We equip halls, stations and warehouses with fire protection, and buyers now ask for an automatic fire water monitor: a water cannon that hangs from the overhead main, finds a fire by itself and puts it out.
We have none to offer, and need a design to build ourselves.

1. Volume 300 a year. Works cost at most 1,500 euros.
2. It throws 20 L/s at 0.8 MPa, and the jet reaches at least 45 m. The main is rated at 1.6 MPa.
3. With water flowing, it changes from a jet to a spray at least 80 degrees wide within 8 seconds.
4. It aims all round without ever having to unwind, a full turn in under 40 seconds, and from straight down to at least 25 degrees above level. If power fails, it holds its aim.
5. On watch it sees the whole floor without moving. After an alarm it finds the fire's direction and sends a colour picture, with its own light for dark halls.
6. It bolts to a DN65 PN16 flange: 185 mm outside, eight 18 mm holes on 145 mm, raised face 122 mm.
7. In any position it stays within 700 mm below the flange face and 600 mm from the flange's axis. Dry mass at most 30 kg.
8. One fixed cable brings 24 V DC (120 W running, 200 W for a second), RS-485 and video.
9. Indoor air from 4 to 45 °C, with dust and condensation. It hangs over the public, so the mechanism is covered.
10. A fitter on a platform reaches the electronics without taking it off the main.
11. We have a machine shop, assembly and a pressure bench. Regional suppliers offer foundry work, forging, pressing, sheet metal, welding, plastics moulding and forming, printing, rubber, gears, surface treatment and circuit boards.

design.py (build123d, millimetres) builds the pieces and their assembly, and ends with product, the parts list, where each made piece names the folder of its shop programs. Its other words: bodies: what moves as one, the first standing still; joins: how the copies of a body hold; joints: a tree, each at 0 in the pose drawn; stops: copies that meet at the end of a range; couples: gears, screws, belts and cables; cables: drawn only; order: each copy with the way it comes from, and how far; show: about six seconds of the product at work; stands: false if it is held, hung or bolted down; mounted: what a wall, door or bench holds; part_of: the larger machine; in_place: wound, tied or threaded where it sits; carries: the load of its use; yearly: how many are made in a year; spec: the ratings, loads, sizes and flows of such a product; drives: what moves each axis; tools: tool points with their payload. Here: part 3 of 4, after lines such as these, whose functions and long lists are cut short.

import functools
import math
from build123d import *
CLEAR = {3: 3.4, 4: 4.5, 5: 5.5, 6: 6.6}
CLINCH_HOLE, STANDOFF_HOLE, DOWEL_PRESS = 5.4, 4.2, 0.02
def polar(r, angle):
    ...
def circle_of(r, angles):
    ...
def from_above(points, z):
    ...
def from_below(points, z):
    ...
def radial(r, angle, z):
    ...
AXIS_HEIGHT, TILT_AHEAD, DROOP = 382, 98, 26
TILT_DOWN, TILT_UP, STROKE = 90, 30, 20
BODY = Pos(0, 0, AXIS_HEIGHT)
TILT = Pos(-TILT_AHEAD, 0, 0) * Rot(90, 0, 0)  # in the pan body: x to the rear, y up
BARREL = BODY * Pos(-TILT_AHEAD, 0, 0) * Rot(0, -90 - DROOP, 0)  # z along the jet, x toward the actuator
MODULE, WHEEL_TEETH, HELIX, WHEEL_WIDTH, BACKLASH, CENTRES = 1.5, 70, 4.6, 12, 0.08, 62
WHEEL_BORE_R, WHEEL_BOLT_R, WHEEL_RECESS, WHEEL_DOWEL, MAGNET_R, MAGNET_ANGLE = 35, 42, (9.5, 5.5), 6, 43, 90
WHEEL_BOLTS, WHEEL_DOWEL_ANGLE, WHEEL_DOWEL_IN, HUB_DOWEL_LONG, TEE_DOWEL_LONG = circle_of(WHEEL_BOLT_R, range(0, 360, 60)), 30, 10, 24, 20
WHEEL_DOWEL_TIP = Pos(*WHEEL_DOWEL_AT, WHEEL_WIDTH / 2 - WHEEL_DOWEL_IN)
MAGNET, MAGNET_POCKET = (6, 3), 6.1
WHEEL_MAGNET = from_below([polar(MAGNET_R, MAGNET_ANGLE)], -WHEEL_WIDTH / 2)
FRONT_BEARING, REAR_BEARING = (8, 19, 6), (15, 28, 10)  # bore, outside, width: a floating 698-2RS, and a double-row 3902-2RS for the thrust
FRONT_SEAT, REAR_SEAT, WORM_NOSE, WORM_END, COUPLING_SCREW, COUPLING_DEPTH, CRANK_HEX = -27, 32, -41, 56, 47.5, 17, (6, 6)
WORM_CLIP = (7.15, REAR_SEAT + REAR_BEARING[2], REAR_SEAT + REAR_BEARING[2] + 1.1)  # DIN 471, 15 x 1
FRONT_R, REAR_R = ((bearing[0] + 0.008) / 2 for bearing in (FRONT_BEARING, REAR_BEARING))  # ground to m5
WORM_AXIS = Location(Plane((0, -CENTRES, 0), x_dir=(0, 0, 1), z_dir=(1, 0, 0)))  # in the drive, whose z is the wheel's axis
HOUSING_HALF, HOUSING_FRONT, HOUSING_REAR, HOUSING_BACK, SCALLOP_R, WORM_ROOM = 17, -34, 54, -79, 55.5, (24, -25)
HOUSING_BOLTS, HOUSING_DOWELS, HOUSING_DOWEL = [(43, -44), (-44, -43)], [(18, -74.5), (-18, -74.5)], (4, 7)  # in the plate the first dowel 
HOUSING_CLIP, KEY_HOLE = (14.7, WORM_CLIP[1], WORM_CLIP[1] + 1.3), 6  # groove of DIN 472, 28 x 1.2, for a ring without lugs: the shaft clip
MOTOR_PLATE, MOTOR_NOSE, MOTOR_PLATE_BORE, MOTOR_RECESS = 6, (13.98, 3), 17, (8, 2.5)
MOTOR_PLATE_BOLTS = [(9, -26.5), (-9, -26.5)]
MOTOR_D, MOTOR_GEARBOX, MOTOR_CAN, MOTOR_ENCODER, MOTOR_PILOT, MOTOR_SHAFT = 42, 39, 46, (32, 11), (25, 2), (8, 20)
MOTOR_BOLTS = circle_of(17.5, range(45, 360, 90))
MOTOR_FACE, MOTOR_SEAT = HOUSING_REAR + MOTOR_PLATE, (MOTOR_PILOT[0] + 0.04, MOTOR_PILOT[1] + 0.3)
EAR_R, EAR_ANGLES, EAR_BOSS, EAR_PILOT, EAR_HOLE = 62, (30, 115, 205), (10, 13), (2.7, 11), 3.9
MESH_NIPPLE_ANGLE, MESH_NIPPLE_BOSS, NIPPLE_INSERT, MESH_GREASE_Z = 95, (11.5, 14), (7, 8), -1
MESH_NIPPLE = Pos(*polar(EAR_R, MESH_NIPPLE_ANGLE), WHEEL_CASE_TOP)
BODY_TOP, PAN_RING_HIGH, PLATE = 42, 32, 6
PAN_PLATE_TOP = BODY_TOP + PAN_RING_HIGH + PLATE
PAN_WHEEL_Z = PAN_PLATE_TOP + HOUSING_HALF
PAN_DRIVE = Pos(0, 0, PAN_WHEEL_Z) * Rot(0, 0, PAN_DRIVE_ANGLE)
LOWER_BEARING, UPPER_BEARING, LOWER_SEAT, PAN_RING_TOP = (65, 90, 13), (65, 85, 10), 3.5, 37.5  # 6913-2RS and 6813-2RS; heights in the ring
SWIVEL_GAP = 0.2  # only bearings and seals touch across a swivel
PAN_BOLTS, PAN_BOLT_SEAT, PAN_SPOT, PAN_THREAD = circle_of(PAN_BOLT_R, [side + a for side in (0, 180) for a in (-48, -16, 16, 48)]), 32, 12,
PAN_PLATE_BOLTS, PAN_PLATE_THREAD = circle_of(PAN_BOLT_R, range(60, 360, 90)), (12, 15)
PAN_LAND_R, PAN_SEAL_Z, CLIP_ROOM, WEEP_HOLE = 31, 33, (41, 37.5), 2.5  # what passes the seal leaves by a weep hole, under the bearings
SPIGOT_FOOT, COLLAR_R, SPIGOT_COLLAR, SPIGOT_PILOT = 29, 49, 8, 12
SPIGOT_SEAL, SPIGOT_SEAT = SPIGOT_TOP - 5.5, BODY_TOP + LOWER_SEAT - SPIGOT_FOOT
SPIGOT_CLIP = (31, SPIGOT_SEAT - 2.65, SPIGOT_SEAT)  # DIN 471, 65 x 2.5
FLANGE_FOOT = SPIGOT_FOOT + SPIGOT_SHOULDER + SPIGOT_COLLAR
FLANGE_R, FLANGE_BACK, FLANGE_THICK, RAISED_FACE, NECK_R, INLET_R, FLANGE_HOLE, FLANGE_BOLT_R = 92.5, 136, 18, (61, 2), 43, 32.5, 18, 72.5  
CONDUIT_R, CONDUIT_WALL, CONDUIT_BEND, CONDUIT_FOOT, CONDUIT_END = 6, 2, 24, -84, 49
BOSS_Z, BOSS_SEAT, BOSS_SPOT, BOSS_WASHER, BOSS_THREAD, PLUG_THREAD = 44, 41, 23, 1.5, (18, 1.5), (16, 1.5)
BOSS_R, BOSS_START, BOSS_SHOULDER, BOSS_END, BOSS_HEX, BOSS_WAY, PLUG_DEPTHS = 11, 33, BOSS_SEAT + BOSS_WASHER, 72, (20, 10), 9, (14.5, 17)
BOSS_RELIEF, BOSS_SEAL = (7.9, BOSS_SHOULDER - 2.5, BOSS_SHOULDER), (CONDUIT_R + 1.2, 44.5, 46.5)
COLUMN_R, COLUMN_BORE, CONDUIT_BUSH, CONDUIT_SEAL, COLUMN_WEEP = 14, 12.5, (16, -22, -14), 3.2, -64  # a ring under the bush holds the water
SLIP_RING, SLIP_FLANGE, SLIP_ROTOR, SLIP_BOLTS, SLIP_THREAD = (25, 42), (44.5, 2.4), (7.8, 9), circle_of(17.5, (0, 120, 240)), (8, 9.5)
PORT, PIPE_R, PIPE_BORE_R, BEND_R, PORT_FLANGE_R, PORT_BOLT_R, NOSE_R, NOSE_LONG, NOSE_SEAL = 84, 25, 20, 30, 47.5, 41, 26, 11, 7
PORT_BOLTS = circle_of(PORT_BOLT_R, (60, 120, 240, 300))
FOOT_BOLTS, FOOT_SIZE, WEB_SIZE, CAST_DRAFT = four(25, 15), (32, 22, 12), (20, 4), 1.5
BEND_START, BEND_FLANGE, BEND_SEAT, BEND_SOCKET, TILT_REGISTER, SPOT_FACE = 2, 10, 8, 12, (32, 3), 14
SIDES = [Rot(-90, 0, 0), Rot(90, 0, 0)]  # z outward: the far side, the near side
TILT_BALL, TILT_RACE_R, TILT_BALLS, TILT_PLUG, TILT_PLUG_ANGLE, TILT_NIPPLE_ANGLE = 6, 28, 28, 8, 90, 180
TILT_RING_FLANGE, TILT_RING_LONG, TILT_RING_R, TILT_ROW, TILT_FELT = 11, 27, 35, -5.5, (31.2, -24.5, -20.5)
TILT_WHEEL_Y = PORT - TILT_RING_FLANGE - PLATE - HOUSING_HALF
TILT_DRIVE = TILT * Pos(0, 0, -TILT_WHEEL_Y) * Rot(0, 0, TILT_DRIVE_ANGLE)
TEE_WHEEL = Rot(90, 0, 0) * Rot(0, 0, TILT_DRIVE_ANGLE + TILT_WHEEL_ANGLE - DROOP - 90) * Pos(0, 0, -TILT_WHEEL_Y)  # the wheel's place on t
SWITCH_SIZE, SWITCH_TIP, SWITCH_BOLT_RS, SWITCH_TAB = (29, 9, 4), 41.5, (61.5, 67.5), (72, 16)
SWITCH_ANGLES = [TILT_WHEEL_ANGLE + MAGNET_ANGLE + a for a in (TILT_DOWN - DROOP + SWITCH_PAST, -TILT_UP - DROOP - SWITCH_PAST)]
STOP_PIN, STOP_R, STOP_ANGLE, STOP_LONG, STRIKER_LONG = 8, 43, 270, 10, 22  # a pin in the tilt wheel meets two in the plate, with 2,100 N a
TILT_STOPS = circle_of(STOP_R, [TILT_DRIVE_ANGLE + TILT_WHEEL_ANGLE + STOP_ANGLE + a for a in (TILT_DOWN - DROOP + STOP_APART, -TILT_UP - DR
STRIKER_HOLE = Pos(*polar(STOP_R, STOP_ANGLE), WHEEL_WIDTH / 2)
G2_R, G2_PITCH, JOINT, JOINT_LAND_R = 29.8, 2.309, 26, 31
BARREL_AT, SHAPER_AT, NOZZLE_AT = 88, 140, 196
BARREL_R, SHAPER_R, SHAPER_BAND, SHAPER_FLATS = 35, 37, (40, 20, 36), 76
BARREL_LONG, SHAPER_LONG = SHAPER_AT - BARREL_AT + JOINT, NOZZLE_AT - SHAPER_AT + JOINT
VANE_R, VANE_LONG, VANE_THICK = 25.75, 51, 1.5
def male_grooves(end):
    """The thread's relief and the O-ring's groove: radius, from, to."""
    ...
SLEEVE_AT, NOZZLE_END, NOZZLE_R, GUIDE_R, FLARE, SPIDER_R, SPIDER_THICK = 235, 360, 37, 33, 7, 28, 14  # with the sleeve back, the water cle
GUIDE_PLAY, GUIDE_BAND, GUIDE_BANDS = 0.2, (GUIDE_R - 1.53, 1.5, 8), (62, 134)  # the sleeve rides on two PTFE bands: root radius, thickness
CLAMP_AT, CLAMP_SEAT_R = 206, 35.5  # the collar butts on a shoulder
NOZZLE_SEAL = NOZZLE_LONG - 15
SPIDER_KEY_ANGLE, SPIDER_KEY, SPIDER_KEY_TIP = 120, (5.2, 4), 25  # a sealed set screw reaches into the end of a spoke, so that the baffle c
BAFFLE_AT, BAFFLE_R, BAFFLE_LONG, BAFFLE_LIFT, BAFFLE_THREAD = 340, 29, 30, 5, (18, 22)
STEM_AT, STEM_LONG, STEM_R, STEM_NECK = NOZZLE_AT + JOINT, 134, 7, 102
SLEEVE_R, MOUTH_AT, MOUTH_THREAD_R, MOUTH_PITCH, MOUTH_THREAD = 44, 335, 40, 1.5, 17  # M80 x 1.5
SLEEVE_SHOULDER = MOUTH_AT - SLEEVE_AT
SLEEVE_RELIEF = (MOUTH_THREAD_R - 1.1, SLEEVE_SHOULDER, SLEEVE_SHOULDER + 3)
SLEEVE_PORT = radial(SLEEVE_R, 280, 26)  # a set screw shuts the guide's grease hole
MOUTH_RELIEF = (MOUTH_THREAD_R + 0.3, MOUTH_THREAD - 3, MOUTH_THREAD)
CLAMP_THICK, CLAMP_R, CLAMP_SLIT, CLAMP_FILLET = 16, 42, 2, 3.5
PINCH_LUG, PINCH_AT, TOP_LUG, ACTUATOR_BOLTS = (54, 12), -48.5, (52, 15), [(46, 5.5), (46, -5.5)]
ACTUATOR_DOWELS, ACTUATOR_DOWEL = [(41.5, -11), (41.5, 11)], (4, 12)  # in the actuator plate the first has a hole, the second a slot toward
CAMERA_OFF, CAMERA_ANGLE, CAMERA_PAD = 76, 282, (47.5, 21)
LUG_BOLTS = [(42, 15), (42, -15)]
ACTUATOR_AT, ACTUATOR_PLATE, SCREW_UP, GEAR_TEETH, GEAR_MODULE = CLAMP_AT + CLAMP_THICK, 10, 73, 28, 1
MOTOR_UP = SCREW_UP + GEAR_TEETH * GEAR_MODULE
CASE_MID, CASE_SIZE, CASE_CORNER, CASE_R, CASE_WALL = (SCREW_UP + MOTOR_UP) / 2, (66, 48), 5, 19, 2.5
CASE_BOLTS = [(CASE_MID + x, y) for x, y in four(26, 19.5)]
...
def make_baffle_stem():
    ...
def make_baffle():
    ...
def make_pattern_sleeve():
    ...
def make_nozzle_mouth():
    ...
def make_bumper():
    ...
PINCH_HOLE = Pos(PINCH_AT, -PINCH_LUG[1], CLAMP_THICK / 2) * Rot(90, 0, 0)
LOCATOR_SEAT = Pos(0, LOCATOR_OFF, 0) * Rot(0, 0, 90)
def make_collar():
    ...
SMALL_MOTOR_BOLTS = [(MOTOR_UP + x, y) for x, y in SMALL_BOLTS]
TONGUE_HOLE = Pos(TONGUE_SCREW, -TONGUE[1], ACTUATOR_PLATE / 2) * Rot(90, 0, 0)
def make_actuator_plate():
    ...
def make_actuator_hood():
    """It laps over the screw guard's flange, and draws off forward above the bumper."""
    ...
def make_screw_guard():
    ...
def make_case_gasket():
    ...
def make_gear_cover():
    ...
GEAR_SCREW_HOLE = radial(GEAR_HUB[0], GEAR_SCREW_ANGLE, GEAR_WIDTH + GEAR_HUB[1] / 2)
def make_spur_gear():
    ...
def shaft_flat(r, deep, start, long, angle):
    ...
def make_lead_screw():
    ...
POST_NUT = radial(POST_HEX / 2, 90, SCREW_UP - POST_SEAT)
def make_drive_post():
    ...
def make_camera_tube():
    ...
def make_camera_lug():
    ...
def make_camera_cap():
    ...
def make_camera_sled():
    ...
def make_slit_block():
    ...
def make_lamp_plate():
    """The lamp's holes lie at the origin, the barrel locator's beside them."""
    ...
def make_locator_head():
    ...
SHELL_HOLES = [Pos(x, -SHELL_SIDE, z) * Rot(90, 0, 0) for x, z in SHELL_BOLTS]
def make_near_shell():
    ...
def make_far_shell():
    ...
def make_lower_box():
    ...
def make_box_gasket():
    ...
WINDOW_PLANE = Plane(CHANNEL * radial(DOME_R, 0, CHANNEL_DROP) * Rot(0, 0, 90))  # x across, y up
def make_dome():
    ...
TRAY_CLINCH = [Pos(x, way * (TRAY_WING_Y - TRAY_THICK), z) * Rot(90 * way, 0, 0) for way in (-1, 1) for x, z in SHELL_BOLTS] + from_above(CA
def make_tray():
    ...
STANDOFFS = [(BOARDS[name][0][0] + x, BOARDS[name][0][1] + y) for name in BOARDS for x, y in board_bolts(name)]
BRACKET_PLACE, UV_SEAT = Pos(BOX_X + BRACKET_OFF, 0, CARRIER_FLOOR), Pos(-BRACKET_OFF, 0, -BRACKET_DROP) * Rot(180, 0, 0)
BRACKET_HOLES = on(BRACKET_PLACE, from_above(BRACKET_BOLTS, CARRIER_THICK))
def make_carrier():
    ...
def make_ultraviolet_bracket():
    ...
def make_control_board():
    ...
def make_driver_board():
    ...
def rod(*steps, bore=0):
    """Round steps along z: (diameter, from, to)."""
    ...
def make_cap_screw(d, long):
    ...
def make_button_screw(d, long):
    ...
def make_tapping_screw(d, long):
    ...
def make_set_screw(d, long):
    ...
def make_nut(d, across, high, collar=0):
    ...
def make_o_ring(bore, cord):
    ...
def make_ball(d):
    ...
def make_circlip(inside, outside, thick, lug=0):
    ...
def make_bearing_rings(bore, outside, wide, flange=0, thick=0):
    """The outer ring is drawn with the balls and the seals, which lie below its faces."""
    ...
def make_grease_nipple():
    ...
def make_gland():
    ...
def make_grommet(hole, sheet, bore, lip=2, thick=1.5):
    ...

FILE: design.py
def make_tray_gland(leads):
    across, high = TRAY_GLAND_HEX
    with BuildPart() as part:
        turned([(0, -TRAY_GLAND[2]), (TRAY_GLAND[0] / 2, -TRAY_GLAND[2]), (TRAY_GLAND[0] / 2, high + 3), (across / 2, high + 3), (across / 2, TRAY_GLAND_HIGH, -4), (0, TRAY_GLAND_HIGH)])
        hexagon(across, 0, high)
        for way, d in zip(GLAND_WAYS, leads):
            holes(from_above([way], TRAY_GLAND_HIGH), d, 2 * TRAY_GLAND_HIGH)
    return part.part


def make_slip_ring():
    with BuildPart() as part:
        add(rod((SLIP_FLANGE[0], -SLIP_FLANGE[1], 0), (SLIP_RING[0], -SLIP_RING[1], 0)))
        holes([Pos(0, 0, 0)], SLIP_ROTOR[0] + 0.06, 2 * SLIP_ROTOR[1] + 0.1)
        holes(from_above(SLIP_BOLTS, 0), CLEAR[5], SLIP_FLANGE[1])
    return part.part


def make_cable_tie():
    """Drawn tight round the barrel and the leads on its near side."""
    bundle_r, apart = TIE_BUNDLE
    slope = math.degrees(math.asin((BARREL_R - bundle_r) / apart))
    with BuildPart() as part:
        with BuildSketch():
            for grow, mode in ((TIE_BAND[1], Mode.ADD), (0, Mode.SUBTRACT)):
                (x, y), (u, v) = polar(BARREL_R + grow, -slope), polar(bundle_r + grow, -slope)
                with BuildLine():
                    ThreePointArc((x, y), (0, BARREL_R + grow), (-x, y))
                    Line((-x, y), (-u, v - apart))
                    ThreePointArc((-u, v - apart), (0, -apart - bundle_r - grow), (u, v - apart))
                    Line((u, v - apart), (x, y))
                make_face(mode=mode)
        extrude(amount=TIE_BAND[0] / 2, both=True)
    return part.part


def make_gearmotor():
    with BuildPart() as part:
        can = MOTOR_GEARBOX + MOTOR_CAN
        add(rod((MOTOR_PILOT[0], -MOTOR_PILOT[1], 0), (MOTOR_D, 0, MOTOR_GEARBOX), (MOTOR_D - 1, MOTOR_GEARBOX, can), (MOTOR_ENCODER[0], can, can + MOTOR_ENCODER[1])))
        holes([Pos(0, 0, 12)], MOTOR_SHAFT[0] + 0.06, 12 + MOTOR_PILOT[1])
        holes(from_below(MOTOR_BOLTS, 0), 4, 8)
    return part.part


def make_gearmotor_shaft():
    with BuildPart() as part:
        add(rod((MOTOR_SHAFT[0] - 0.02, -MOTOR_SHAFT[1], 11.9)))
        shaft_flat(MOTOR_SHAFT[0] / 2, 1, -MOTOR_SHAFT[1], 15, 0)
    return part.part


def make_sleeve_motor():
    with BuildPart() as part:
        d, gearbox, can = SMALL_MOTOR
        add(rod((SMALL_PILOT[0], -SMALL_PILOT[1], 0), (d, 0, gearbox), (d - 0.5, gearbox, gearbox + can), (SMALL_ENCODER[0], gearbox + can, gearbox + can + SMALL_ENCODER[1])))
        holes([Pos(0, 0, 8)], SMALL_SHAFT[0] + 0.06, 8 + SMALL_PILOT[1])
        holes(from_below(SMALL_BOLTS, 0), 3, 6.5)
    return part.part


def make_sleeve_motor_shaft():
    with BuildPart() as part:
        add(rod((SMALL_SHAFT[0] - 0.02, -7.9, SMALL_SHAFT[1])))
        shaft_flat(SMALL_SHAFT[0] / 2, SHAFT_FLAT, SMALL_SHAFT[1] - 12, 12, GEAR_SCREW_ANGLE)
    return part.part


def make_limit_switch():
    with BuildPart() as part:
        with Locations((SWITCH_TIP, 0)):
            Box(*SWITCH_SIZE, align=(Align.MIN, Align.CENTER, Align.MIN))
        holes(from_above(switch_bolts([0]), SWITCH_SIZE[2]), 3.2, SWITCH_SIZE[2])
    return part.part


def make_infrared_sensor():
    with BuildPart() as part:
        add(rod((SENSOR_THREAD[0], -SENSOR_OUT, SENSOR_IN)))
    return part.part


def make_ultraviolet_sensor():
    with BuildPart() as part:
        add(rod((UV_SIZE[0], 0, UV_SIZE[1] - UV_TUBE[1]), (UV_TUBE[0], 0, UV_SIZE[1])))
        fillet(part.edges().sort_by(Axis.Z)[-1], 5)
        holes(from_below(BLOCK_BOLTS, 0), 4, 9)
    return part.part


def make_camera_module():
    with BuildPart() as part:
        Box(MODULE_BOARD, MODULE_BOARD, BOARD_THICK, align=TOP_DOWN)
        add(rod((20, -7, 0), (LENS_D, 0, 21)))
        holes(from_above(MODULE_BOLTS, 0), MODULE_HOLE, BOARD_THICK)
    return part.part


def make_lamp():
    (d, long), (root, gap, starts) = LAMP_SIZE, LAMP_FINS
    with BuildPart() as part:
        turned([(0, 0), (d / 2, 0, -1), (d / 2, long, -1), (d / 2 - 4, long), (d / 2 - 4, long - 2), (0, long - 2)])
        for z in starts:
            groove(root, z, z + gap, d / 2 + 1)
        holes(from_below(BLOCK_BOLTS, 0), 4, 9)
    return part.part


def make_filter_glass():
    with BuildPart() as part:
        Box(*FILTER, align=BOTTOM_UP)
    return part.part


PLUG_HIGH = 10


def make_socket(long, wide):
    """A keyed header with the lead's plug in it."""
    with BuildPart() as part:
        Box(long, wide, 7, align=BOTTOM_UP)
        Box(long - 1.6, wide - 1.6, PLUG_HIGH, align=BOTTOM_UP)
        with Locations((0, 0.6 - wide / 2, 2)):
            Box(2.5, 1.2, PLUG_HIGH - 3, align=BOTTOM_UP)
    return part.part


# ---------------------------------------------------------------- places

FLANGE_AT, SPIGOT_AT, PAN_RING_AT, PAN_PLATE_AT = (BODY * Pos(0, 0, z) for z in (FLANGE_FOOT, SPIGOT_FOOT, BODY_TOP, PAN_PLATE_TOP))
BOSS_AT, SLIP_RING_AT = FLANGE_AT * radial(0, 0, BOSS_Z), BODY * Pos(0, 0, BOX_TOP)
LOWER_BEARING_AT, UPPER_BEARING_AT = (PAN_RING_AT * Pos(0, 0, z) for z in (LOWER_SEAT, PAN_RING_TOP - UPPER_BEARING[2]))
PORTS = [BODY * side * Pos(0, 0, PORT) for side in SIDES]
TILT_RINGS = [Pos(-TILT_AHEAD, 0, 0) * p for p in PORTS]
BENDS = [Pos(-TILT_AHEAD / 2, 0, 0) * p for p in PORTS]
DRIVES = [BODY * PAN_DRIVE, BODY * TILT_DRIVE]
WHEELS = [BODY * Pos(0, 0, PAN_WHEEL_Z), BARREL * TEE_WHEEL]
WORMS = [d * WORM_AXIS for d in DRIVES]
TILT_PLATE_AT = BODY * TILT * Pos(0, 0, -TILT_WHEEL_Y - HOUSING_HALF)
SWITCHES = [drive * Pos(0, 0, -HOUSING_HALF) * Rot(0, 0, a) for drive in DRIVES for a in SWITCH_ANGLES]
TILT_PLUGS, NIPPLES = ([ring * hole for ring in TILT_RINGS] for hole in (TILT_PLUG_HOLE, TILT_NIPPLE_HOLE))
ACTUATOR = BARREL * Pos(0, 0, ACTUATOR_AT)
POST_PLACE = BARREL * radial(POST_SEAT, 0, POST_AT) * Rot(0, 0, 90)
LEAD = ACTUATOR * Pos(SCREW_UP, 0, 0)
SLEEVE_MOTOR = ACTUATOR * Pos(MOTOR_UP, 0, ACTUATOR_PLATE - SMALL_RECESS)
LEAD_BEARINGS = [LEAD * Pos(0, 0, -FLANGED_BEARING[4]), LEAD * Pos(0, 0, LEAD_COLLAR) * Rot(180, 0, 0)]
GEARS = [ACTUATOR * Pos(up, 0, -GEAR_GAP) * Rot(180, 0, 0) * Rot(0, 0, turn) for up, turn in ((SCREW_UP, 0), (MOTOR_UP, 180 / GEAR_TEETH))]
CLAMP = BARREL * Pos(0, 0, CLAMP_AT)
LUG_AT = CLAMP * Rot(0, 0, CAMERA_ANGLE) * Pos(0, 0, -LUG_THICK)
CAMERA = BARREL * Rot(0, 0, CAMERA_ANGLE) * Pos(CAMERA_OFF, 0, CAMERA_AT)
LAMP_AT = CLAMP * LOCATOR_SEAT * Pos(0, -LAMP_OFF, 0)
BLOCK_AT, HEAD_AT, UV_AT = CLAMP * LOCATOR_SEAT * Pos(0, 0, CLAMP_THICK), BODY * DOME * Location(WINDOW_PLANE.offset(HEAD_BED)), BODY * BRACKET_PLACE * UV_SEAT
SHELL_SEATS = on(BODY, SHELL_HOLES + [Rot(180, 0, 0) * Pos(x, -SHELL_SIDE, -z) * Rot(90, 0, 0) for x, z in SHELL_BOLTS] + from_below(BOX_BOLTS, BOX_RIM - WALL))
BOARD_AT = {name: BODY * Pos(*at, CARRIER_FLOOR + STANDOFF) for name, (at, _) in BOARDS.items()}


def along(u):
    return BARREL * Pos(0, 0, u)


def on_board(name, at):
    return BOARD_AT[name] * Pos(*at, BOARD_THICK)


def sunk(places, depth):
    return [p * Pos(0, 0, -depth) for p in places]


def ball_places(frame, r, z, count, plug_angle):
    return [frame * Pos(*polar(r, plug_angle + 360 / count * k), z) for k in range(count)]


def on_both(frames, places):
    return [frame * p for frame in frames for p in places]


if __name__ == "__main__":
    wheel, worm, housing, motor_plate, gearmotor, gearmotor_shaft = make_worm_wheel(), make_worm(), make_worm_housing(), make_motor_plate(), make_gearmotor(), make_gearmotor_shaft()
    bend, tilt_ring, vane, gear, wheel_case, switch = make_return_bend(), make_tilt_race_ring(), make_vane(), make_spur_gear(), make_wheel_case(), make_limit_switch()
    front_rings, rear_rings, lead_rings, lower_rings, upper_rings = (make_bearing_rings(*size) for size in (FRONT_BEARING, REAR_BEARING, FLANGED_BEARING, LOWER_BEARING, UPPER_BEARING))
    tilt_ball, nipple, drive_gland, case_gasket = make_ball(TILT_BALL), make_grease_nipple(), make_tray_gland(DRIVE_LEADS), make_case_gasket()
    magnet, clinch_nut = rod((MAGNET[0], 0, MAGNET[1])), rod((CLINCH_HOLE, -0.9, 0), (7.9, 0, 2), bore=4)
    assembly = Compound(children=[
        FLANGE_AT * make_inlet_flange(),  # Inlet flange-1
        SPIGOT_AT * make_inlet_spigot(),  # Inlet spigot-1
        SPIGOT_AT * Pos(0, 0, SPIGOT_SEAL) * make_o_ring(61, 3),  # Spigot seal-1
        BODY * Pos(0, 0, PAN_SEAL_Z) * make_o_ring(61.5, 3),  # Pan seal-1
        *[p * wheel for p in WHEELS],  # Worm wheel
        *[p * magnet for p in sunk(on_both(WHEELS, WHEEL_MAGNET), MAGNET[1])],  # Magnet
        *[p * make_cap_screw(5, 25) for p in sunk(on(WHEELS[0], from_below(WHEEL_BOLTS, -WHEEL_WIDTH / 2)), WHEEL_RECESS[1])],  # Hub screw
        WHEELS[0] * WHEEL_DOWEL_TIP * rod((WHEEL_DOWEL, 0, HUB_DOWEL_LONG)),  # Hub dowel-1
        BOSS_AT * make_plug_boss(),  # Plug boss-1
        BOSS_AT * Pos(0, 0, BOSS_SEAT) * rod((2 * BOSS_R, 0, BOSS_WASHER), bore=BOSS_THREAD[0] + 0.2),  # Boss washer-1
        BOSS_AT * Pos(0, 0, sum(BOSS_SEAL[1:]) / 2) * make_o_ring(12, 1.5),  # Boss seal-1
        BOSS_AT * Pos(0, 0, BOSS_END) * rod((PLUG_THREAD[0], -12, 0), (20, 0, 3), (16, 3, 14)),  # Harness plug-1
        BODY * make_conduit(),  # Conduit-1
        BODY * rod(CONDUIT_BUSH, bore=2 * CONDUIT_R + 0.1),  # Conduit bush-1
        *[BODY * Pos(0, 0, z) * make_o_ring(12, 2.4) for z in (CONDUIT_BUSH[1] - CONDUIT_SEAL / 2, TRAY_TOP + CONDUIT_SEAL / 2)],  # Conduit seal
        SLIP_RING_AT * make_slip_ring(),  # Slip ring-1
        SLIP_RING_AT * rod((SLIP_ROTOR[0], -2 * SLIP_ROTOR[1], SLIP_ROTOR[1])),  # Slip ring rotor-1
        *[p * make_cap_screw(4, 12) for p in on(SLIP_RING_AT, from_below(SLIP_BOLTS, -SLIP_FLANGE[1]))],  # Slip ring screw
        BODY * make_pan_body(),  # Pan body-1
        PAN_RING_AT * make_pan_race_ring(),  # Pan race ring-1
        LOWER_BEARING_AT * lower_rings[0],  # Lower bearing inner ring-1
        LOWER_BEARING_AT * lower_rings[1],  # Lower bearing outer ring-1
        UPPER_BEARING_AT * upper_rings[0],  # Upper bearing inner ring-1
        UPPER_BEARING_AT * upper_rings[1],  # Upper bearing outer ring-1
        SPIGOT_AT * Pos(0, 0, SPIGOT_SEAT - 2.5) * make_circlip(2 * SPIGOT_CLIP[0], 72, 2.5, 7.8),  # Spigot circlip-1
        *[p * nipple for p in NIPPLES + on_both(DRIVES, [MESH_NIPPLE])],  # Grease nipple
        PAN_PLATE_AT * make_pan_plate(),  # Pan plate-1
        *[p * make_cap_screw(6, 25) for p in on(BODY, from_below(PAN_BOLTS, PAN_BOLT_SEAT))],  # Pan ring screw
        *[p * make_cap_screw(6, 16) for p in on(PAN_PLATE_AT, from_above(PAN_PLATE_BOLTS, 0))],  # Pan plate screw
        CAMERA * Pos(0, 0, CAP_AT) * Rot(180, 0, 0) * make_gland(),  # Gland-1
        *[p * switch for p in SWITCHES],  # Limit switch
        *[p * make_cap_screw(3, 10) for p in on_both(SWITCHES, from_above(switch_bolts([0]), SWITCH_SIZE[2]))],  # Switch screw
        *[p * housing for p in DRIVES],  # Worm housing
        *[p * wheel_case for p in DRIVES],  # Wheel case
        *[p * make_tapping_screw(3.5, 16) for p in on_both(DRIVES, from_below(circle_of(EAR_R, EAR_ANGLES), -HOUSING_HALF - PLATE))],  # Wheel case screw
        *[p * MESH_NIPPLE * rod((NIPPLE_INSERT[0], -NIPPLE_INSERT[1], 0), bore=6) for p in DRIVES],  # Nipple insert
        *[p * Pos(COUPLING_SCREW, -CENTRES, HOUSING_HALF) * rod((KEY_HOLE + 0.3, -2.8, 0), (KEY_HOLE + 3, 0, 1)) for p in DRIVES],  # Housing bung
        *[p * worm for p in WORMS],  # Worm
        *[p * Pos(0, 0, FRONT_SEAT - FRONT_BEARING[2]) * front_rings[0] for p in WORMS],  # Front bearing inner ring
        *[p * Pos(0, 0, FRONT_SEAT - FRONT_BEARING[2]) * front_rings[1] for p in WORMS],  # Front bearing outer ring
        *[p * Pos(0, 0, REAR_SEAT) * rear_rings[0] for p in WORMS],  # Rear bearing inner ring
        *[p * Pos(0, 0, REAR_SEAT) * rear_rings[1] for p in WORMS],  # Rear bearing outer ring
        *[p * Pos(0, 0, WORM_CLIP[1]) * make_circlip(2 * WORM_CLIP[0], 18.6, 1, 3.6) for p in WORMS],  # Shaft circlip
        *[p * Pos(0, 0, HOUSING_CLIP[1]) * make_circlip(24.6, 2 * HOUSING_CLIP[0], 1.2) for p in WORMS],  # Bore circlip
        *[p * Pos(0, 0, HOUSING_REAR) * motor_plate for p in WORMS],  # Motor plate
        *[p * Pos(0, 0, MOTOR_FACE) * gearmotor for p in WORMS],  # Gearmotor
        *[p * Pos(0, 0, MOTOR_FACE) * gearmotor_shaft for p in WORMS],  # Gearmotor shaft
        *[p * make_button_screw(4, 10) for p in on_both(WORMS, from_below(MOTOR_BOLTS, HOUSING_REAR + MOTOR_RECESS[1]))],  # Motor screw
        *[p * make_cap_screw(5, 16) for p in on_both(WORMS, from_above(MOTOR_PLATE_BOLTS, MOTOR_FACE))],  # Motor plate screw
        *[p * make_set_screw(4, 4) for p in sunk(on_both(WORMS, [COUPLING_HOLE]), REAR_R - 7)],  # Coupling screw
        *[p * make_cap_screw(6, 16) for p in on_both(DRIVES, from_below(HOUSING_BOLTS, -HOUSING_HALF - PLATE))],  # Housing screw
        *[p * rod((HOUSING_DOWEL[0], 0, 12)) for p in on_both(DRIVES, from_above(HOUSING_DOWELS, -HOUSING_HALF - PLATE))],  # Housing dowel
        *[p * bend for p in BENDS],  # Return bend
        *[p * Pos(0, 0, NOSE_SEAL) * make_o_ring(46.5, 3) for p in PORTS + TILT_RINGS],  # Port seal
        *[p * make_cap_screw(6, 20) for p in on_both(PORTS, from_above(PORT_BOLTS, BEND_SEAT))],  # Port screw
        *[p * make_cap_screw(6, 25) for p in on_both(TILT_RINGS, from_above(PORT_BOLTS, BEND_SEAT))],  # Tilt ring screw
        *[p * tilt_ring for p in TILT_RINGS],  # Tilt race ring
        *[p * rod((2 * TILT_FELT[0], *TILT_FELT[1:]), bore=2 * (TILT_RACE_R - SWIVEL_GAP)) for p in TILT_RINGS],  # Tilt felt ring
        *[p * tilt_ball for ring in TILT_RINGS for p in ball_places(ring, TILT_RACE_R, TILT_ROW, TILT_BALLS, TILT_PLUG_ANGLE)],  # Tilt ball
        *[p * make_set_screw(TILT_PLUG, 16) for p in sunk(TILT_PLUGS, PORT_FLANGE_R - TILT_RACE_R - TILT_BALL / 2 - 16.2)],  # Tilt ball plug
        TILT_PLATE_AT * make_tilt_plate(),  # Tilt plate-1
        *[p * rod((STOP_PIN, 0, STOP_LONG)) for p in on(TILT_PLATE_AT, from_above(TILT_STOPS, -PLATE))],  # Stop pin
        WHEELS[1] * STRIKER_HOLE * Pos(0, 0, -STRIKER_LONG) * rod((STOP_PIN, 0, STRIKER_LONG)),  # Striker pin-1
        TILT_RINGS[1] * Pos(0, 0, -TILT_RING_FLANGE - PLATE) * make_backing_ring(),  # Backing ring-1
        BARREL * make_outlet_tee(),  # Outlet tee-1
        *[p * make_cap_screw(5, 16) for p in sunk(on(WHEELS[1], from_below(WHEEL_BOLTS, -WHEEL_WIDTH / 2)), WHEEL_RECESS[1])],  # Tilt wheel screw
        WHEELS[1] * WHEEL_DOWEL_TIP * rod((WHEEL_DOWEL, 0, TEE_DOWEL_LONG)),  # Tilt wheel dowel-1
        *[along(u + sum(male_grooves(JOINT)[1][1:]) / 2) * make_o_ring(58.5, 2) for u in (BARREL_AT, SHAPER_AT, NOZZLE_AT)],  # Joint seal
        along(TIE_AT) * make_cable_tie(),  # Cable tie-1
        along(BARREL_AT) * make_barrel(),  # Barrel-1
        along(SHAPER_AT) * make_stream_shaper(),  # Stream shaper-1
        *[along(SHAPER_AT + JOINT + VANE_LONG / 2) * turn * vane for turn in (Rot(90, 0, 0), Rot(0, 0, 90) * Rot(-90, 0, 0))],  # Vane
        along(NOZZLE_AT) * make_nozzle_body(),  # Nozzle body-1
        along(STEM_AT) * make_spider(),  # Spider-1
        along(STEM_AT) * radial(SPIDER_KEY_TIP + 10, SPIDER_KEY_ANGLE, SPIDER_THICK / 2) * make_set_screw(5, 10),  # Spider screw-1
        *[along(NOZZLE_AT + z + 0.1) * rod((2 * sum(GUIDE_BAND[:2]), 0, GUIDE_BAND[2]), bore=2 * GUIDE_BAND[0]) for z in GUIDE_BANDS],  # Guide band
        along(STEM_AT) * make_baffle_stem(),  # Baffle stem-1
        along(BAFFLE_AT - 8.4) * make_nut(10, 16, 8.4),  # Baffle nut-1
        along(BAFFLE_AT) * make_baffle(),  # Baffle-1
        along(NOZZLE_AT + NOZZLE_SEAL) * make_o_ring(60.5, 3),  # Sleeve seal-1
        along(SLEEVE_AT) * make_pattern_sleeve(),  # Pattern sleeve-1
        along(SLEEVE_AT) * SLEEVE_PORT * Pos(0, 0, -0.2) * make_set_screw(5, 8),  # Sleeve screw-1
        along(MOUTH_AT) * make_nozzle_mouth(),  # Nozzle mouth-1
        along(MOUTH_AT) * make_bumper(),  # Bumper-1
        POST_PLACE * make_drive_post(),  # Drive post-1
        CLAMP * make_collar(),  # Collar-1
        CLAMP * PINCH_HOLE * make_cap_screw(5, 20),  # Pinch screw-1
        ACTUATOR * make_actuator_plate(),  # Actuator plate-1
        *[p * rod((ACTUATOR_DOWEL[0], 0, ACTUATOR_DOWEL[1])) for p in on(ACTUATOR, from_above(ACTUATOR_DOWELS, -ACTUATOR_DOWEL[1] / 2))],  # Actuator dowel
        ACTUATOR * TONGUE_HOLE * make_button_screw(3, 4),  # Tongue screw-1
        *[ACTUATOR * Pos(0, 0, z) * case_gasket for z in (-CASE_GASKET, ACTUATOR_PLATE)],  # Case gasket
        *[p * make_cap_screw(5, 25) for p in on(CLAMP, from_below(ACTUATOR_BOLTS, 0))],  # Actuator screw
        *[p * lead_rings[0] for p in LEAD_BEARINGS],  # Lead bearing inner ring
        *[p * lead_rings[1] for p in LEAD_BEARINGS],  # Lead bearing outer ring
        LEAD * make_lead_screw(),  # Lead screw-1
        LEAD * Pos(0, 0, LEAD_GROOVES[0][2] - 0.7) * make_circlip(6, 12, 0.7),  # Lead screw clip-1
        along(POST_AT + POST_HEX / 2 + STROKE) * Pos(SCREW_UP, 0, 0) * make_nut(8, 13, 6.8, 2.4),  # Stop nut-1
        SLEEVE_MOTOR * make_sleeve_motor(),  # Sleeve motor-1
        GEARS[1] * Pos(0, 0, SMALL_RECESS - ACTUATOR_PLATE - GEAR_GAP) * make_sleeve_motor_shaft(),  # Sleeve motor shaft-1
        *[p * make_button_screw(3, 10) for p in on(ACTUATOR, from_below(SMALL_MOTOR_BOLTS, 0))],  # Sleeve motor screw
        *[p * gear for p in GEARS],  # Spur gear
        *[p * make_set_screw(3, 4) for p in sunk(on_both(GEARS, [GEAR_SCREW_HOLE]), 0.5)],  # Gear screw
        ACTUATOR * make_gear_cover(),  # Gear cover-1
        *[p * rod((4, -6, 0), bore=3) for p in on(ACTUATOR, from_above(CASE_BOLTS, 0))],  # Cover insert
        ACTUATOR * Pos(*WIRE_AT, -COVER_DEEP) * make_grommet(LEAD_HOLE, CASE_WALL, 4),  # Lead grommet-1
        ACTUATOR * Pos(0, 0, ACTUATOR_PLATE) * make_actuator_hood(),  # Actuator hood-1
        ACTUATOR * Pos(0, 0, ACTUATOR_PLATE) * make_screw_guard(),  # Screw guard-1
        *[p * make_cap_screw(3, 20) for p in on(ACTUATOR, from_above(CASE_BOLTS, ACTUATOR_PLATE + HOOD_FLANGE))],  # Hood screw
        CAMERA * make_camera_tube(),  # Camera tube-1
        LUG_AT * make_camera_lug(),  # Camera lug-1
        *[p * make_cap_screw(4, 12) for p in on(LUG_AT, from_below(LUG_BOLTS, 0))],  # Camera screw
        CAMERA * Pos(0, 0, GLASS_SEAT + GLASS_SEAL / 2) * make_o_ring(44, 1.5),  # Glass seal-1
        CAMERA * Pos(0, 0, GLASS_AT) * rod((GLASS[0], 0, GLASS[1])),  # Camera glass-1
        CAMERA * Pos(0, 0, SLED_AT) * make_camera_sled(),  # Camera sled-1
        CAMERA * SLED_KEY * make_set_screw(3, 4),  # Sled screw-1
        CAMERA * MODULE_LEVEL * Pos(0, 0, BULKHEAD[0] - MODULE_BOSS[1]) * make_camera_module(),  # Camera module-1
        *[p * make_tapping_screw(2.2, 6.5) for p in on(CAMERA * MODULE_LEVEL, from_below(MODULE_BOLTS, BULKHEAD[0] - MODULE_BOSS[1] - BOARD_THICK))],  # Module screw
        LAMP_AT * Pos(0, 0, -PLATE) * make_lamp_plate(),  # Lamp plate-1
        LAMP_AT * make_lamp(),  # Lamp-1
        *[p * make_cap_screw(4, 12) for p in on(LAMP_AT, from_below(BLOCK_BOLTS, -PLATE))],  # Lamp screw
        CAMERA * Pos(0, 0, CAP_AT) * make_camera_cap(),  # Camera cap-1
        CAMERA * Pos(0, 0, CAP_AT + sum(CAP_SEAL[1:]) / 2) * make_o_ring(48, 1.5),  # Cap seal-1
        BLOCK_AT * make_slit_block(),  # Slit block-1
        BLOCK_AT * make_infrared_sensor(),  # Infrared sensor-1
        *[p * make_cap_screw(4, 30) for p in on(BLOCK_AT, from_below(BLOCK_BOLTS, -CLAMP_THICK - PLATE))],  # Locator screw
        BODY * make_tray(),  # Tray-1
        *[p * clinch_nut for p in on(BODY, TRAY_CLINCH + [q * Rot(180, 0, 0) for q in sunk(BRACKET_HOLES, CARRIER_THICK + BRACKET_THICK)])],  # Clinch nut
        *[p * make_cap_screw(6, 14) for p in on(BODY, from_below(FOOT_BOLTS, BOX_TOP))],  # Tray screw
        *[p * rod((BOX_SPACER[0], 0, BOX_SPACER[1]), bore=4) for p in on(BODY, from_below(BOX_BOLTS, TRAY_TOP))],  # Box spacer
        BODY * Pos(*TRAY_GLANDS[0], TRAY_TOP) * make_tray_gland(BARREL_LEADS),  # Barrel gland-1
        *[p * drive_gland for p in on(BODY, from_above(TRAY_GLANDS[1:], TRAY_TOP))],  # Drive gland

        *[p * make_nut(TRAY_GLAND[0], *TRAY_GLAND_HEX) for p in on(BODY, from_below(TRAY_GLANDS, BOX_TOP))],  # Gland nut
        BODY * make_carrier(),  # Carrier-1
        *[p * make_button_screw(4, 8) for p in on(BODY, from_below(CARRIER_BOLTS, BOX_TOP - CARRIER_THICK) + BRACKET_HOLES)],  # Carrier screw
        BODY * Pos(*CARRIER_GROMMET, CARRIER_FLOOR) * make_grommet(GROMMET_HOLE, CARRIER_THICK, 10),  # Carrier grommet-1
        BODY * BRACKET_PLACE * make_ultraviolet_bracket(),  # Ultraviolet bracket-1
        UV_AT * make_ultraviolet_sensor(),  # Ultraviolet sensor-1
        *[p * make_cap_screw(4, 10) for p in on(UV_AT, from_below(BLOCK_BOLTS, -BRACKET_THICK))],  # Sensor screw
        *[p * rod((STANDOFF_HOLE, 0, STANDOFF), bore=3) for p in on(BODY, from_above(STANDOFFS, CARRIER_FLOOR))],  # Standoff
        BOARD_AT["control"] * make_control_board(),  # Control board-1
        BOARD_AT["driver"] * make_driver_board(),  # Driver board-1
        *[p * make_button_screw(3, 6) for p in on(BODY, from_above(STANDOFFS, CARRIER_FLOOR + STANDOFF + BOARD_THICK))],  # Board screw
        *[on_board("control", at) * make_socket(9.9, 5.8) for name, at in CONTROL_SOCKETS.items() if name not in TWELVE_VOLT],  # Sensor socket
        *[on_board("control", CONTROL_SOCKETS[name]) * make_socket(12.4, 5.8) for name in TWELVE_VOLT],  # Four-pole socket
        on_board("control", LAMP_SOCKET) * make_socket(7.4, 5.8),  # Lamp socket-1
        *[p * make_socket(17.4, 5.8) for p in [on_board("control", HARNESS_SOCKET)] + [on_board("driver", at) for at in DRIVER_SOCKETS.values()]],  # Motor socket
        *[p * make_socket(25.4, 8.9) for p in (on_board("control", CONTROL_LINK), on_board("driver", DRIVER_LINK))],  # Link socket
        on_board("driver", POWER_SOCKET) * make_socket(7.9, 8.5),  # Power socket-1
        BODY * make_near_shell(),  # Near shell-1
        BODY * make_far_shell(),  # Far shell-1
        *[p * rod((SHELL_WASHER[1], 0, SHELL_WASHER[2]), bore=SHELL_WASHER[0]) for p in SHELL_SEATS],  # Shell washer
        *[p * make_button_screw(4, 10) for p in sunk(SHELL_SEATS, -SHELL_WASHER[2])],  # Shell screw
        BODY * make_lower_box(),  # Lower box-1
        BODY * Pos(0, 0, BOX_RIM) * make_box_gasket(),  # Box gasket-1
        BODY * DOME * make_dome(),  # Dome-1
        BODY * DOME * Pos(0, 0, 0.4 - DOME_R) * make_grommet(UV_HOLE + 0.5, WALL, UV_TUBE[0] - 0.5, 1.5, 1),  # Dome grommet-1
        HEAD_AT * make_locator_head(),  # Locator head-1
        HEAD_AT * HEAD_FACE * Pos(0, 0, -FAN_SENSOR_DEEP) * rod((FAN_SENSOR[0], -FAN_SENSOR[1], 0)),  # Locator sensor-1
        *[p * make_button_screw(3, 10) for p in on(HEAD_AT, from_below(HEAD_BOLTS, HEAD_BACK - HEAD_BED - WALL))],  # Head screw
        *[p * make_filter_glass() for p in (HEAD_AT * HEAD_FACE * Rot(0, 0, 90), BLOCK_AT * Pos(0, 0, BLOCK_SIZE[2]))],  # Filter glass
    ])


# ---------------------------------------------------------------- the product


def at(place, *point):
    return [round(v, 3) for v in (place * Pos(*point or (0, 0, 0))).position]


def toward(place, *way):
    return [round(v, 5) for v in ((place * Pos(*way or (0, 0, 1))).position - place.position).normalized()]


def back(way):
    return [-v for v in way]


def copies(name, first, last=0):
    """The copies first to last; with one number, all up to it."""
    return [f"{name}-{k}" for k in (range(first, last + 1) if last else range(1, first + 1))]


def made(name, material, finish, *threads):
    return {name: {"folder": name.lower().replace(" ", "_"), "material": material, "finish": finish, **({"threads": list(threads)} if threads else {})}}


def thread(male, d, pitch, start, end, x=0, y=0):
    return {"male": male, "d": d, "pitch": pitch, "from": [x, y, start], "to": [x, y, end]}


def g2_ends(long):
    return thread(False, 2 * G2_R, G2_PITCH, 9.5, JOINT - 4), thread(True, 2 * G2_R, G2_PITCH, long, long - 13)


def put(names, way=None, travel=40):
    return {"put": [names] if isinstance(names, str) else names, **({"from": way, "travel": travel} if way else {})}


def group(name, steps, way, travel):
    return [{"group": name, "steps": steps}, put("@" + name, way, travel)]


def load_balls(name, first, count, ring, plug):
    """Each ball goes in at the plug's hole and is pushed round to its place, the farthest first."""
    turn = lambda k: {"turn": {"at": at(ring), "axis": toward(ring), "angle": -360 / count * k}} if k else {}
    return [{**put(f"{name}-{first + k}", toward(plug), 30), **turn(k)} for k in reversed(range(count))]


def worm_drive(k):
    n, out = k + 1, toward(WORMS[k])
    shaft = [put(f"Worm-{n}"), put([f"Rear bearing inner ring-{n}", f"Rear bearing outer ring-{n}"], out), put(f"Shaft circlip-{n}", out), put([f"Front bearing inner ring-{n}", f"Front bearing outer ring-{n}"], back(out))]
    motor = [put([f"Gearmotor-{n}", f"Gearmotor shaft-{n}"]), put(f"Motor plate-{n}", back(out)), put(copies("Motor screw", 4 * k + 1, 4 * n), back(out))]
    steps = [put(f"Worm housing-{n}"), *group(f"worm {n}", shaft, out, 110), put(f"Bore circlip-{n}", out), *group(f"motor {n}", motor, out, 40),
             put(copies("Motor plate screw", 2 * k + 1, 2 * n), out), put(f"Coupling screw-{n}", toward(DRIVES[k])), put(f"Housing bung-{n}", toward(DRIVES[k]), 10)]
    return [*group(f"worm drive {n}", steps, toward(DRIVES[k], 0, -1, 0), 90), put(copies("Housing dowel", 2 * k + 1, 2 * n), back(toward(DRIVES[k])), 20), put(copies("Housing screw", 2 * k + 1, 2 * n), back(toward(DRIVES[k])), 20)]


def tilt_swivel(k, plate):
    n, out = k + 1, toward(TILT_RINGS[k])
    ring = [put(f"Tilt race ring-{n}"), put(f"Tilt felt ring-{n}", back(out), 20), put(f"Grease nipple-{n}", toward(NIPPLES[k]), 20), *plate]
    return [*group(f"tilt ring {n}", ring, out, 60), *load_balls("Tilt ball", k * TILT_BALLS + 1, TILT_BALLS, TILT_RINGS[k], TILT_PLUGS[k]), put(f"Tilt ball plug-{n}", toward(TILT_PLUGS[k]), 25), put(f"Port seal-{n + 2}", out, 20)]


def shell_screws(first, last, way):
    return [put(copies(name, first, last), way, 20) for name in ("Shell washer", "Shell screw")]


def lead(d, finish, *stretches):
    """A cable through stretches (body, frame, points); a point is a place and the way the cable runs there."""
    return {"d": d, "finish": finish, "through": [[body, at(frame, *p[:3]), toward(frame, *p[3:])] for body, frame, points in stretches for p in points]}


def coil(radii, angles, heights):
    return [(*polar(r, a), z, *polar(1, a - 90), 0) for r, a, z in zip(radii, angles, heights)]


def down_at(x, y, *heights):
    return [(x, y, z, 0, 0, -1) for z in heights]


def into_plug(name, place):
    x, y, z = at(BODY.inverse() * on_board(name, place))
    return down_at(x, y, z + PLUG_HIGH + 12, z + PLUG_HIGH)


def to_socket(name, place, gland, lane):
    """Through a gland in the tray, and down into a plug."""
    (x, y), (across, deep) = TRAY_GLANDS[gland], GLAND_WAYS[lane]
    return [*down_at(x + across, y + deep, TRAY_TOP + TRAY_GLAND_HIGH + 2, TRAY_TOP - TRAY_GLAND[2] - 2), *into_plug(name, place)]


def across_tilt(lane, name, place):
    """Along the barrel's near side, through the cable tie, in a slack loop over the tee, and down through the tray."""
    v, r = LEAD_LANE * (1 - lane), 64 - LEAD_LANE * lane
    y_tied = -math.sqrt((BARREL_R + BARREL_LEADS[lane] / 2) ** 2 - v * v)
    return [("barrel", BARREL, [(v, y_tied, u, 0, 0, -1) for u in (TIE_AT + 2, TIE_AT - 10)]), ("barrel", BODY * TILT, coil([r], [165], [39])),
            ("pan body", BODY * TILT, coil([r, r, r], [110, 55, 0], [45, 48, 49])), ("pan body", BODY, to_socket(name, place, 0, lane))]


def service_loop():
    quarters = range(6)
    return "pan body", BODY * Pos(*LOOP_AT, CARRIER_FLOOR - LOOP_DROP), coil([LOOP_R for _ in quarters], [180 - 90 * k for k in quarters], [LOOP_RISE * k for k in quarters])


def from_dome(start, place, side, *slack):
    x, y, z = at(BODY.inverse() * on_board("control", place))
    hole = (CARRIER_GROMMET[0] + side, CARRIER_GROMMET[1])
    return lead(3, "grey PVC", ("pan body", start, down_at(0, 0, 0, -10)), *slack,
                ("pan body", BODY, [(*hole, CARRIER_FLOOR - 4, 0, 0, 1), (*hole, z + 16, 0, 0, 1), ((hole[0] + x) / 2, (hole[1] + y) / 2, z + 30, x - hole[0], y - hole[1], 0), *down_at(x, y, z + 16, z + PLUG_HIGH)]))


UP, DOWN, FAR, NEAR = [0, 0, 1], [0, 0, -1], [0, 1, 0], [0, -1, 0]
JET, JET_UP = toward(BARREL), toward(BARREL, 1, 0, 0)
RED, STEEL, ZINC, WHITE, BLACK_METAL, BARE = "#e0281a paint", "stainless steel", "zinc steel", "#f2f0ea plastic", "black anodised aluminium", "aluminium"
A356, A6061, S304, S235, DC01 = "aluminium A356", "aluminium 6061-T6", "stainless steel 304", "mild steel S235", "steel DC01"
GEARMOTOR = "geared DC motor 42 mm, 24 V 25 W, 1.6 N m at 140 rpm, with Hall encoder"
SLEEVE_GEARMOTOR = "geared DC motor 28 mm, 24 V 10 W, 0.4 N m at 190 rpm, with Hall encoder and keyed plug"
SLIP_RING_UNIT = "capsule slip ring 25 mm with flange, 10 A on 2 power ways, with 6 signal and video ways of 2 A"
MOTOR_END = MOTOR_FACE + MOTOR_GEARBOX + MOTOR_CAN + MOTOR_ENCODER[1]
SMALL_PLUG_AT = ACTUATOR_PLATE - SMALL_RECESS + sum(SMALL_MOTOR[1:]) + SMALL_ENCODER[1] / 2
STANDARD = {"Hub screw": "ISO4762 M5x25", "Hub dowel": "ISO2338 6x24", "Magnet": "MAGNET 6x3", "Spigot seal": "ORING 61x3", "Pan seal": "ORING 61.5x3",
            "Boss seal": "ORING 12x1.5", "Conduit seal": "ORING 12x2.4", "Slip ring screw": "ISO4762 M4x12",
            "Pan ring screw": "ISO4762 M6x25", "Pan plate screw": "ISO4762 M6x16", "Gland": "GLAND M12", "Switch screw": "ISO4762 M3x10", "Wheel case screw": "TAPPING 3.5x16", "Stop pin": "ISO2338 8x10",
            "Front bearing inner ring": "BEARING 698", "Front bearing outer ring": "BEARING 698", "Spider screw": "ISO4026 M5x10", "Sleeve screw": "ISO4026 M5x8", "Actuator dowel": "ISO2338 4x12",
            "Tongue screw": "ISO7380 M3x4", "Sled screw": "ISO4026 M3x4", "Box spacer": "STANDOFF M4x5", "Head screw": "ISO7380 M3x10",
            "Motor screw": "ISO7380 M4x10", "Motor plate screw": "ISO4762 M5x16", "Coupling screw": "ISO4026 M4x4", "Housing screw": "ISO4762 M6x16", "Housing dowel": "ISO2338 4x12",
            "Port seal": "ORING 46.5x3", "Port screw": "ISO4762 M6x20", "Tilt ring screw": "ISO4762 M6x25", "Tilt ball plug": "ISO4026 M8x16", "Tilt wheel screw": "ISO4762 M5x16",
            "Tilt wheel dowel": "ISO2338 6x20", "Joint seal": "ORING 58.5x2", "Baffle nut": "ISO4032 M10", "Sleeve seal": "ORING 60.5x3", "Pinch screw": "ISO4762 M5x20", "Actuator screw": "ISO4762 M5x25",
            "Lead screw clip": "DIN6799 6", "Stop nut": "ISO7040 M8", "Sleeve motor screw": "ISO7380 M3x10", "Gear screw": "ISO4026 M3x4", "Cover insert": "INSERT M3x6", "Nipple insert": "INSERT M6x8", "Hood screw": "ISO4762 M3x20",
            "Camera screw": "ISO4762 M4x12", "Glass seal": "ORING 44x1.5", "Module screw": "TAPPING 2.2x6.5", "Cap seal": "ORING 48x1.5", "Locator screw": "ISO4762 M4x30", "Lamp screw": "ISO4762 M4x12", "Clinch nut": "CLINCH M4",
            "Tray screw": "ISO4762 M6x14", "Carrier screw": "ISO7380 M4x8", "Sensor screw": "ISO4762 M4x10", "Standoff": "STANDOFF M3x10", "Board screw": "ISO7380 M3x6", "Shell screw": "ISO7380 M4x10"}


def unit(name, material, finish, grams, **more):
    return {"bought": name, "material": material, "finish": finish, "grams": grams, **more}


def bearing(place, name, inner, outer):
    return {f"{place} bearing {ring} ring": unit(name, "steel", STEEL, grams) for ring, grams in (("inner", inner), ("outer", outer))}


product = {
    "name": "Automatic tracking fire water monitor",
    "yearly": 300,
    "pieces": {
        **made("Inlet flange", "ductile iron", RED, {"male": False, "d": BOSS_THREAD[0], "pitch": BOSS_THREAD[1], "from": [BOSS_SEAT, 0, BOSS_Z], "to": [INLET_R, 0, BOSS_Z]}),
        **made("Inlet spigot", S304, STEEL), **made("Pan race ring", A6061, BLACK_METAL), **made("Tilt race ring", S304, STEEL), **made("Conduit", S304, STEEL),
        **made("Plug boss", "brass C360", "nickel", thread(True, *BOSS_THREAD, BOSS_START, BOSS_RELIEF[1]), thread(False, *PLUG_THREAD, BOSS_END, BOSS_END - PLUG_DEPTHS[0])),
        **made("Pan body", A356, RED), **made("Return bend", A356, RED), **made("Outlet tee", A356, RED, g2_ends(BARREL_AT + JOINT)[1]),
        **made("Worm wheel", "phosphor bronze", "bronze"), **made("Worm", "case-hardening steel 16MnCr5", "blackened steel"), **made("Worm housing", A6061, BLACK_METAL), **made("Motor plate", A6061, BLACK_METAL),
        **made("Pan plate", S235, ZINC), **made("Tilt plate", S235, ZINC), **made("Backing ring", S235, ZINC), **made("Lamp plate", S235, ZINC), **made("Wheel case", "PA12", "black plastic"),
        **made("Barrel", A6061, RED, *g2_ends(BARREL_LONG)), **made("Stream shaper", A6061, BARE, *g2_ends(SHAPER_LONG)), **made("Vane", S304, STEEL), **made("Nozzle body", A6061, RED, g2_ends(0)[0]),
        **made("Spider", S304, STEEL, thread(False, 10, 1.5, SPIDER_THICK, 0)), **made("Baffle stem", S304, STEEL, thread(True, 10, 1.5, 0, SPIDER_THICK), thread(True, 10, 1.5, STEM_LONG, STEM_NECK)),
        **made("Baffle", A6061, "#3a3630 anodised aluminium", thread(False, 10, 1.5, 0, BAFFLE_THREAD[0])),
        **made("Pattern sleeve", A6061, RED, thread(True, 2 * MOUTH_THREAD_R, MOUTH_PITCH, SLEEVE_SHOULDER + MOUTH_THREAD - 0.5, SLEEVE_RELIEF[2])),
        **made("Nozzle mouth", A6061, BARE, thread(False, 2 * MOUTH_THREAD_R, MOUTH_PITCH, 0, MOUTH_RELIEF[1])), **made("Bumper", "rubber EPDM", "black rubber"),
        **made("Collar", A6061, BARE), **made("Actuator plate", A6061, BLACK_METAL), **made("Actuator hood", "PA12", "black plastic"), **made("Gear cover", "PA12", "black plastic"),
        **made("Spur gear", "brass C360", "brass"), **made("Lead screw", "stainless steel 303", STEEL, thread(True, 8, LEAD_PITCH, LEAD_END, LEAD_GROOVES[1][2])),
        **made("Drive post", "brass C360", "nickel", {"male": False, "d": 8, "pitch": LEAD_PITCH, "from": at(POST_NUT), "to": at(POST_NUT, 0, 0, -POST_HEX)}),
        **made("Screw guard", "PA12", "black plastic"), **made("Case gasket", "foam", "black rubber"), **made("Box gasket", "foam", "light grey rubber"), **made("Locator head", A6061, BLACK_METAL),
        **made("Camera tube", S304, "chrome", thread(False, 2 * CAP_THREAD_R, CAP_PITCH, CAMERA_TUBE[-1][1], CAMERA_RELIEF[1])), **made("Camera lug", S304, STEEL),
        **made("Camera cap", A6061, BARE, thread(True, 2 * CAP_THREAD_R, CAP_PITCH, CAP_LONG, CAP_RELIEF[2])), **made("Camera sled", "PA12", "black plastic"), **made("Slit block", A6061, BLACK_METAL),
        **made("Near shell", "ASA", WHITE), **made("Far shell", "ASA", WHITE), **made("Lower box", "ASA", WHITE), **made("Dome", "ASA", WHITE),
        **made("Tray", "structural steel S355", ZINC), **made("Carrier", DC01, ZINC), **made("Ultraviolet bracket", DC01, ZINC),
        **made("Control board", "FR4", "green"), **made("Driver board", "FR4", "green"),
        **{name: {"bought": size, "finish": "black rubber" if size.startswith("ORING") else {"Gland": "black plastic", "Magnet": "nickel", "Cover insert": "brass", "Nipple insert": "brass", "Sleeve screw": "blackened steel"}.get(name, STEEL)} for name, size in STANDARD.items()},
        "Gearmotor": unit(GEARMOTOR, "steel", "steel", 610, threads=[thread(False, 4, 0.7, 0, 8, x, y) for x, y in MOTOR_BOLTS]),
        "Gearmotor shaft": unit(GEARMOTOR, "steel", "steel", 12),
        "Sleeve motor": unit(SLEEVE_GEARMOTOR, "steel", "steel", 165, threads=[thread(False, 3, 0.5, 0, 6.5, x, y) for x, y in SMALL_BOLTS]),
        "Sleeve motor shaft": unit(SLEEVE_GEARMOTOR, "steel", "steel", 6),
        **bearing("Lead", "flanged ball bearing F688-2RS, 8 x 16 x 5", 1.5, 3),
        **bearing("Rear", "double-row angular contact ball bearing 3902-2RS, 15 x 28 x 10", 8, 16),
        **bearing("Lower", "ball bearing 6913-2RS, 65 x 90 x 13", 75, 135),
        **bearing("Upper", "ball bearing 6813-2RS, 65 x 85 x 10", 48, 80),
        "Spigot circlip": unit("circlip DIN 471 65 x 2.5", "spring steel", ZINC, 18, flexible=True),
        "Striker pin": unit("hardened dowel pin ISO 8734 8 x 22", "stainless steel 420", STEEL, 8.6),
        "Shaft circlip": unit("circlip DIN 471 15 x 1", "spring steel", "blackened steel", 0.7, flexible=True),
        "Bore circlip": unit("constant-section circlip without lugs, for a DIN 472 groove 28 x 1.2", "spring steel", "blackened steel", 1.8, flexible=True),
        "Tilt ball": unit("ball 6 mm, Torlon 4203", "PAI", "#b08a3c plastic", 0.16),
        "Guide band": unit("PTFE guide strip 8 x 1.5, scarf cut", "PTFE", "#5a4a3a plastic", 5, flexible=True),
        "Tilt felt ring": unit("felt ring 56 x 62 x 4", "felt", "grey felt", 1),
        "Grease nipple": unit("grease nipple DIN 71412 M6, stainless", S304, STEEL, 3, threads=[thread(True, 6, 1, 0, -5)]),
        "Housing bung": unit("rubber bung for a hole of 6", "rubber", "black rubber", 0.2),
        "Harness plug": unit("panel plug M16, keyed, IP67, 15 A on 2 power poles, with 6 signal poles", "brass", "nickel", 22, threads=[thread(True, *PLUG_THREAD, 0, -12)]),
        "Boss washer": unit("sealing washer DIN 7603 A 18 x 22 x 1.5", "copper", "copper", 1.6),
        "Conduit bush": unit("plain bearing bush 12 x 16 x 8", "acetal (POM)", "white plastic", 1),
        "Slip ring": unit(SLIP_RING_UNIT, "PBT", "black plastic", 40),
        "Slip ring rotor": unit(SLIP_RING_UNIT, "PBT", "black plastic", 3),
        "Limit switch": unit("Hall switch, flat pack, 5 V, operating at 2.5 to 4.5 mT, with lead", "PBT", "black plastic", 3),
        "Locator sensor": unit("infrared flame sensor 4.3 um in a TO-46 can, with amplifier, 110 degree field, 5 V, with lead", "steel", "nickel", 0.4),
        "Infrared sensor": unit("infrared flame sensor 4.3 um, M12 x 1, 5 V, with lead", S304, STEEL, 18, threads=[thread(True, *SENSOR_THREAD, SENSOR_IN, -SENSOR_OUT)]),
        "Ultraviolet sensor": unit("ultraviolet flame tube, all-round, with potted 350 V supply, 12 V 0.1 W", "PBT", "black plastic", 45, threads=[thread(False, 4, 0.7, 0, 9, x, y) for x, y in BLOCK_BOLTS]),
        "Camera module": unit("colour board camera 32 x 32 with M12 lens, 12 V 1 W", "FR4", "black plastic", 18),
        "Lamp": unit("white LED spotlight 24 V 15 W, 1500 lm, 40 degree beam, IP67, with lead", A6061, BLACK_METAL, 300, threads=[thread(False, 4, 0.7, 0, 9, x, y) for x, y in BLOCK_BOLTS]),
        "Camera glass": unit("toughened glass disc 48.6 x 3", "glass", "clear", 14),
        "Filter glass": unit("infrared filter window 18 x 10 x 1", "glass", "#4a4638 plastic", 0.7),
        "Shell washer": unit("EPDM washer 4 x 8", "rubber EPDM", "black rubber", 0.05),  # 1.2 thick when free; drawn squeezed by 17%
        "Lead grommet": unit("sealing grommet 4 x 7 x 2.5", "rubber", "black rubber", 0.5),
        "Dome grommet": unit("sealing grommet 13.5 x 18 x 3", "rubber", "black rubber", 1.5),
        "Carrier grommet": unit("grommet 10 x 14 x 1.5", "rubber", "black rubber", 1),
        "Barrel gland": unit("cable gland M25, IP68, with a slit insert for four leads", "PA6", "black plastic", 20, threads=[thread(True, *TRAY_GLAND[:2], 0, -TRAY_GLAND[2])]),
        "Drive gland": unit("cable gland M25, IP68, with a slit insert for one thick and two thin leads", "PA6", "black plastic", 20, threads=[thread(True, *TRAY_GLAND[:2], 0, -TRAY_GLAND[2])]),
        "Gland nut": unit("lock nut M25 x 1.5", "PA6", "black plastic", 2, threads=[thread(False, *TRAY_GLAND[:2], 0, TRAY_GLAND_HEX[1])]),
        "Cable tie": unit("cable tie, 4.8 wide", "PA6", "black plastic", 1.5, flexible=True),
        "Sensor socket": unit("JST XH header with plug, 3 poles, 3 A", "PA6", "white plastic", 0.6),
        "Four-pole socket": unit("JST XH header with plug, 4 poles, 3 A", "PA6", "white plastic", 0.8),
        "Lamp socket": unit("JST XH header with plug, 2 poles, 3 A", "PA6", "white plastic", 0.4),
        "Motor socket": unit("JST XH header with plug, 6 poles, 3 A", "PA6", "white plastic", 1.1),
        "Power socket": unit("JST VH header with plug, 2 poles, 10 A", "PA6", "white plastic", 1.2),
        "Link socket": unit("box header with ribbon plug, 14 poles", "PBT", "black plastic", 3),
    },
    "bodies": {
        "inlet": ["Inlet flange-1", "Inlet spigot-1", "Worm wheel-1", "Plug boss-1", "Conduit-1", "Slip ring rotor-1"],
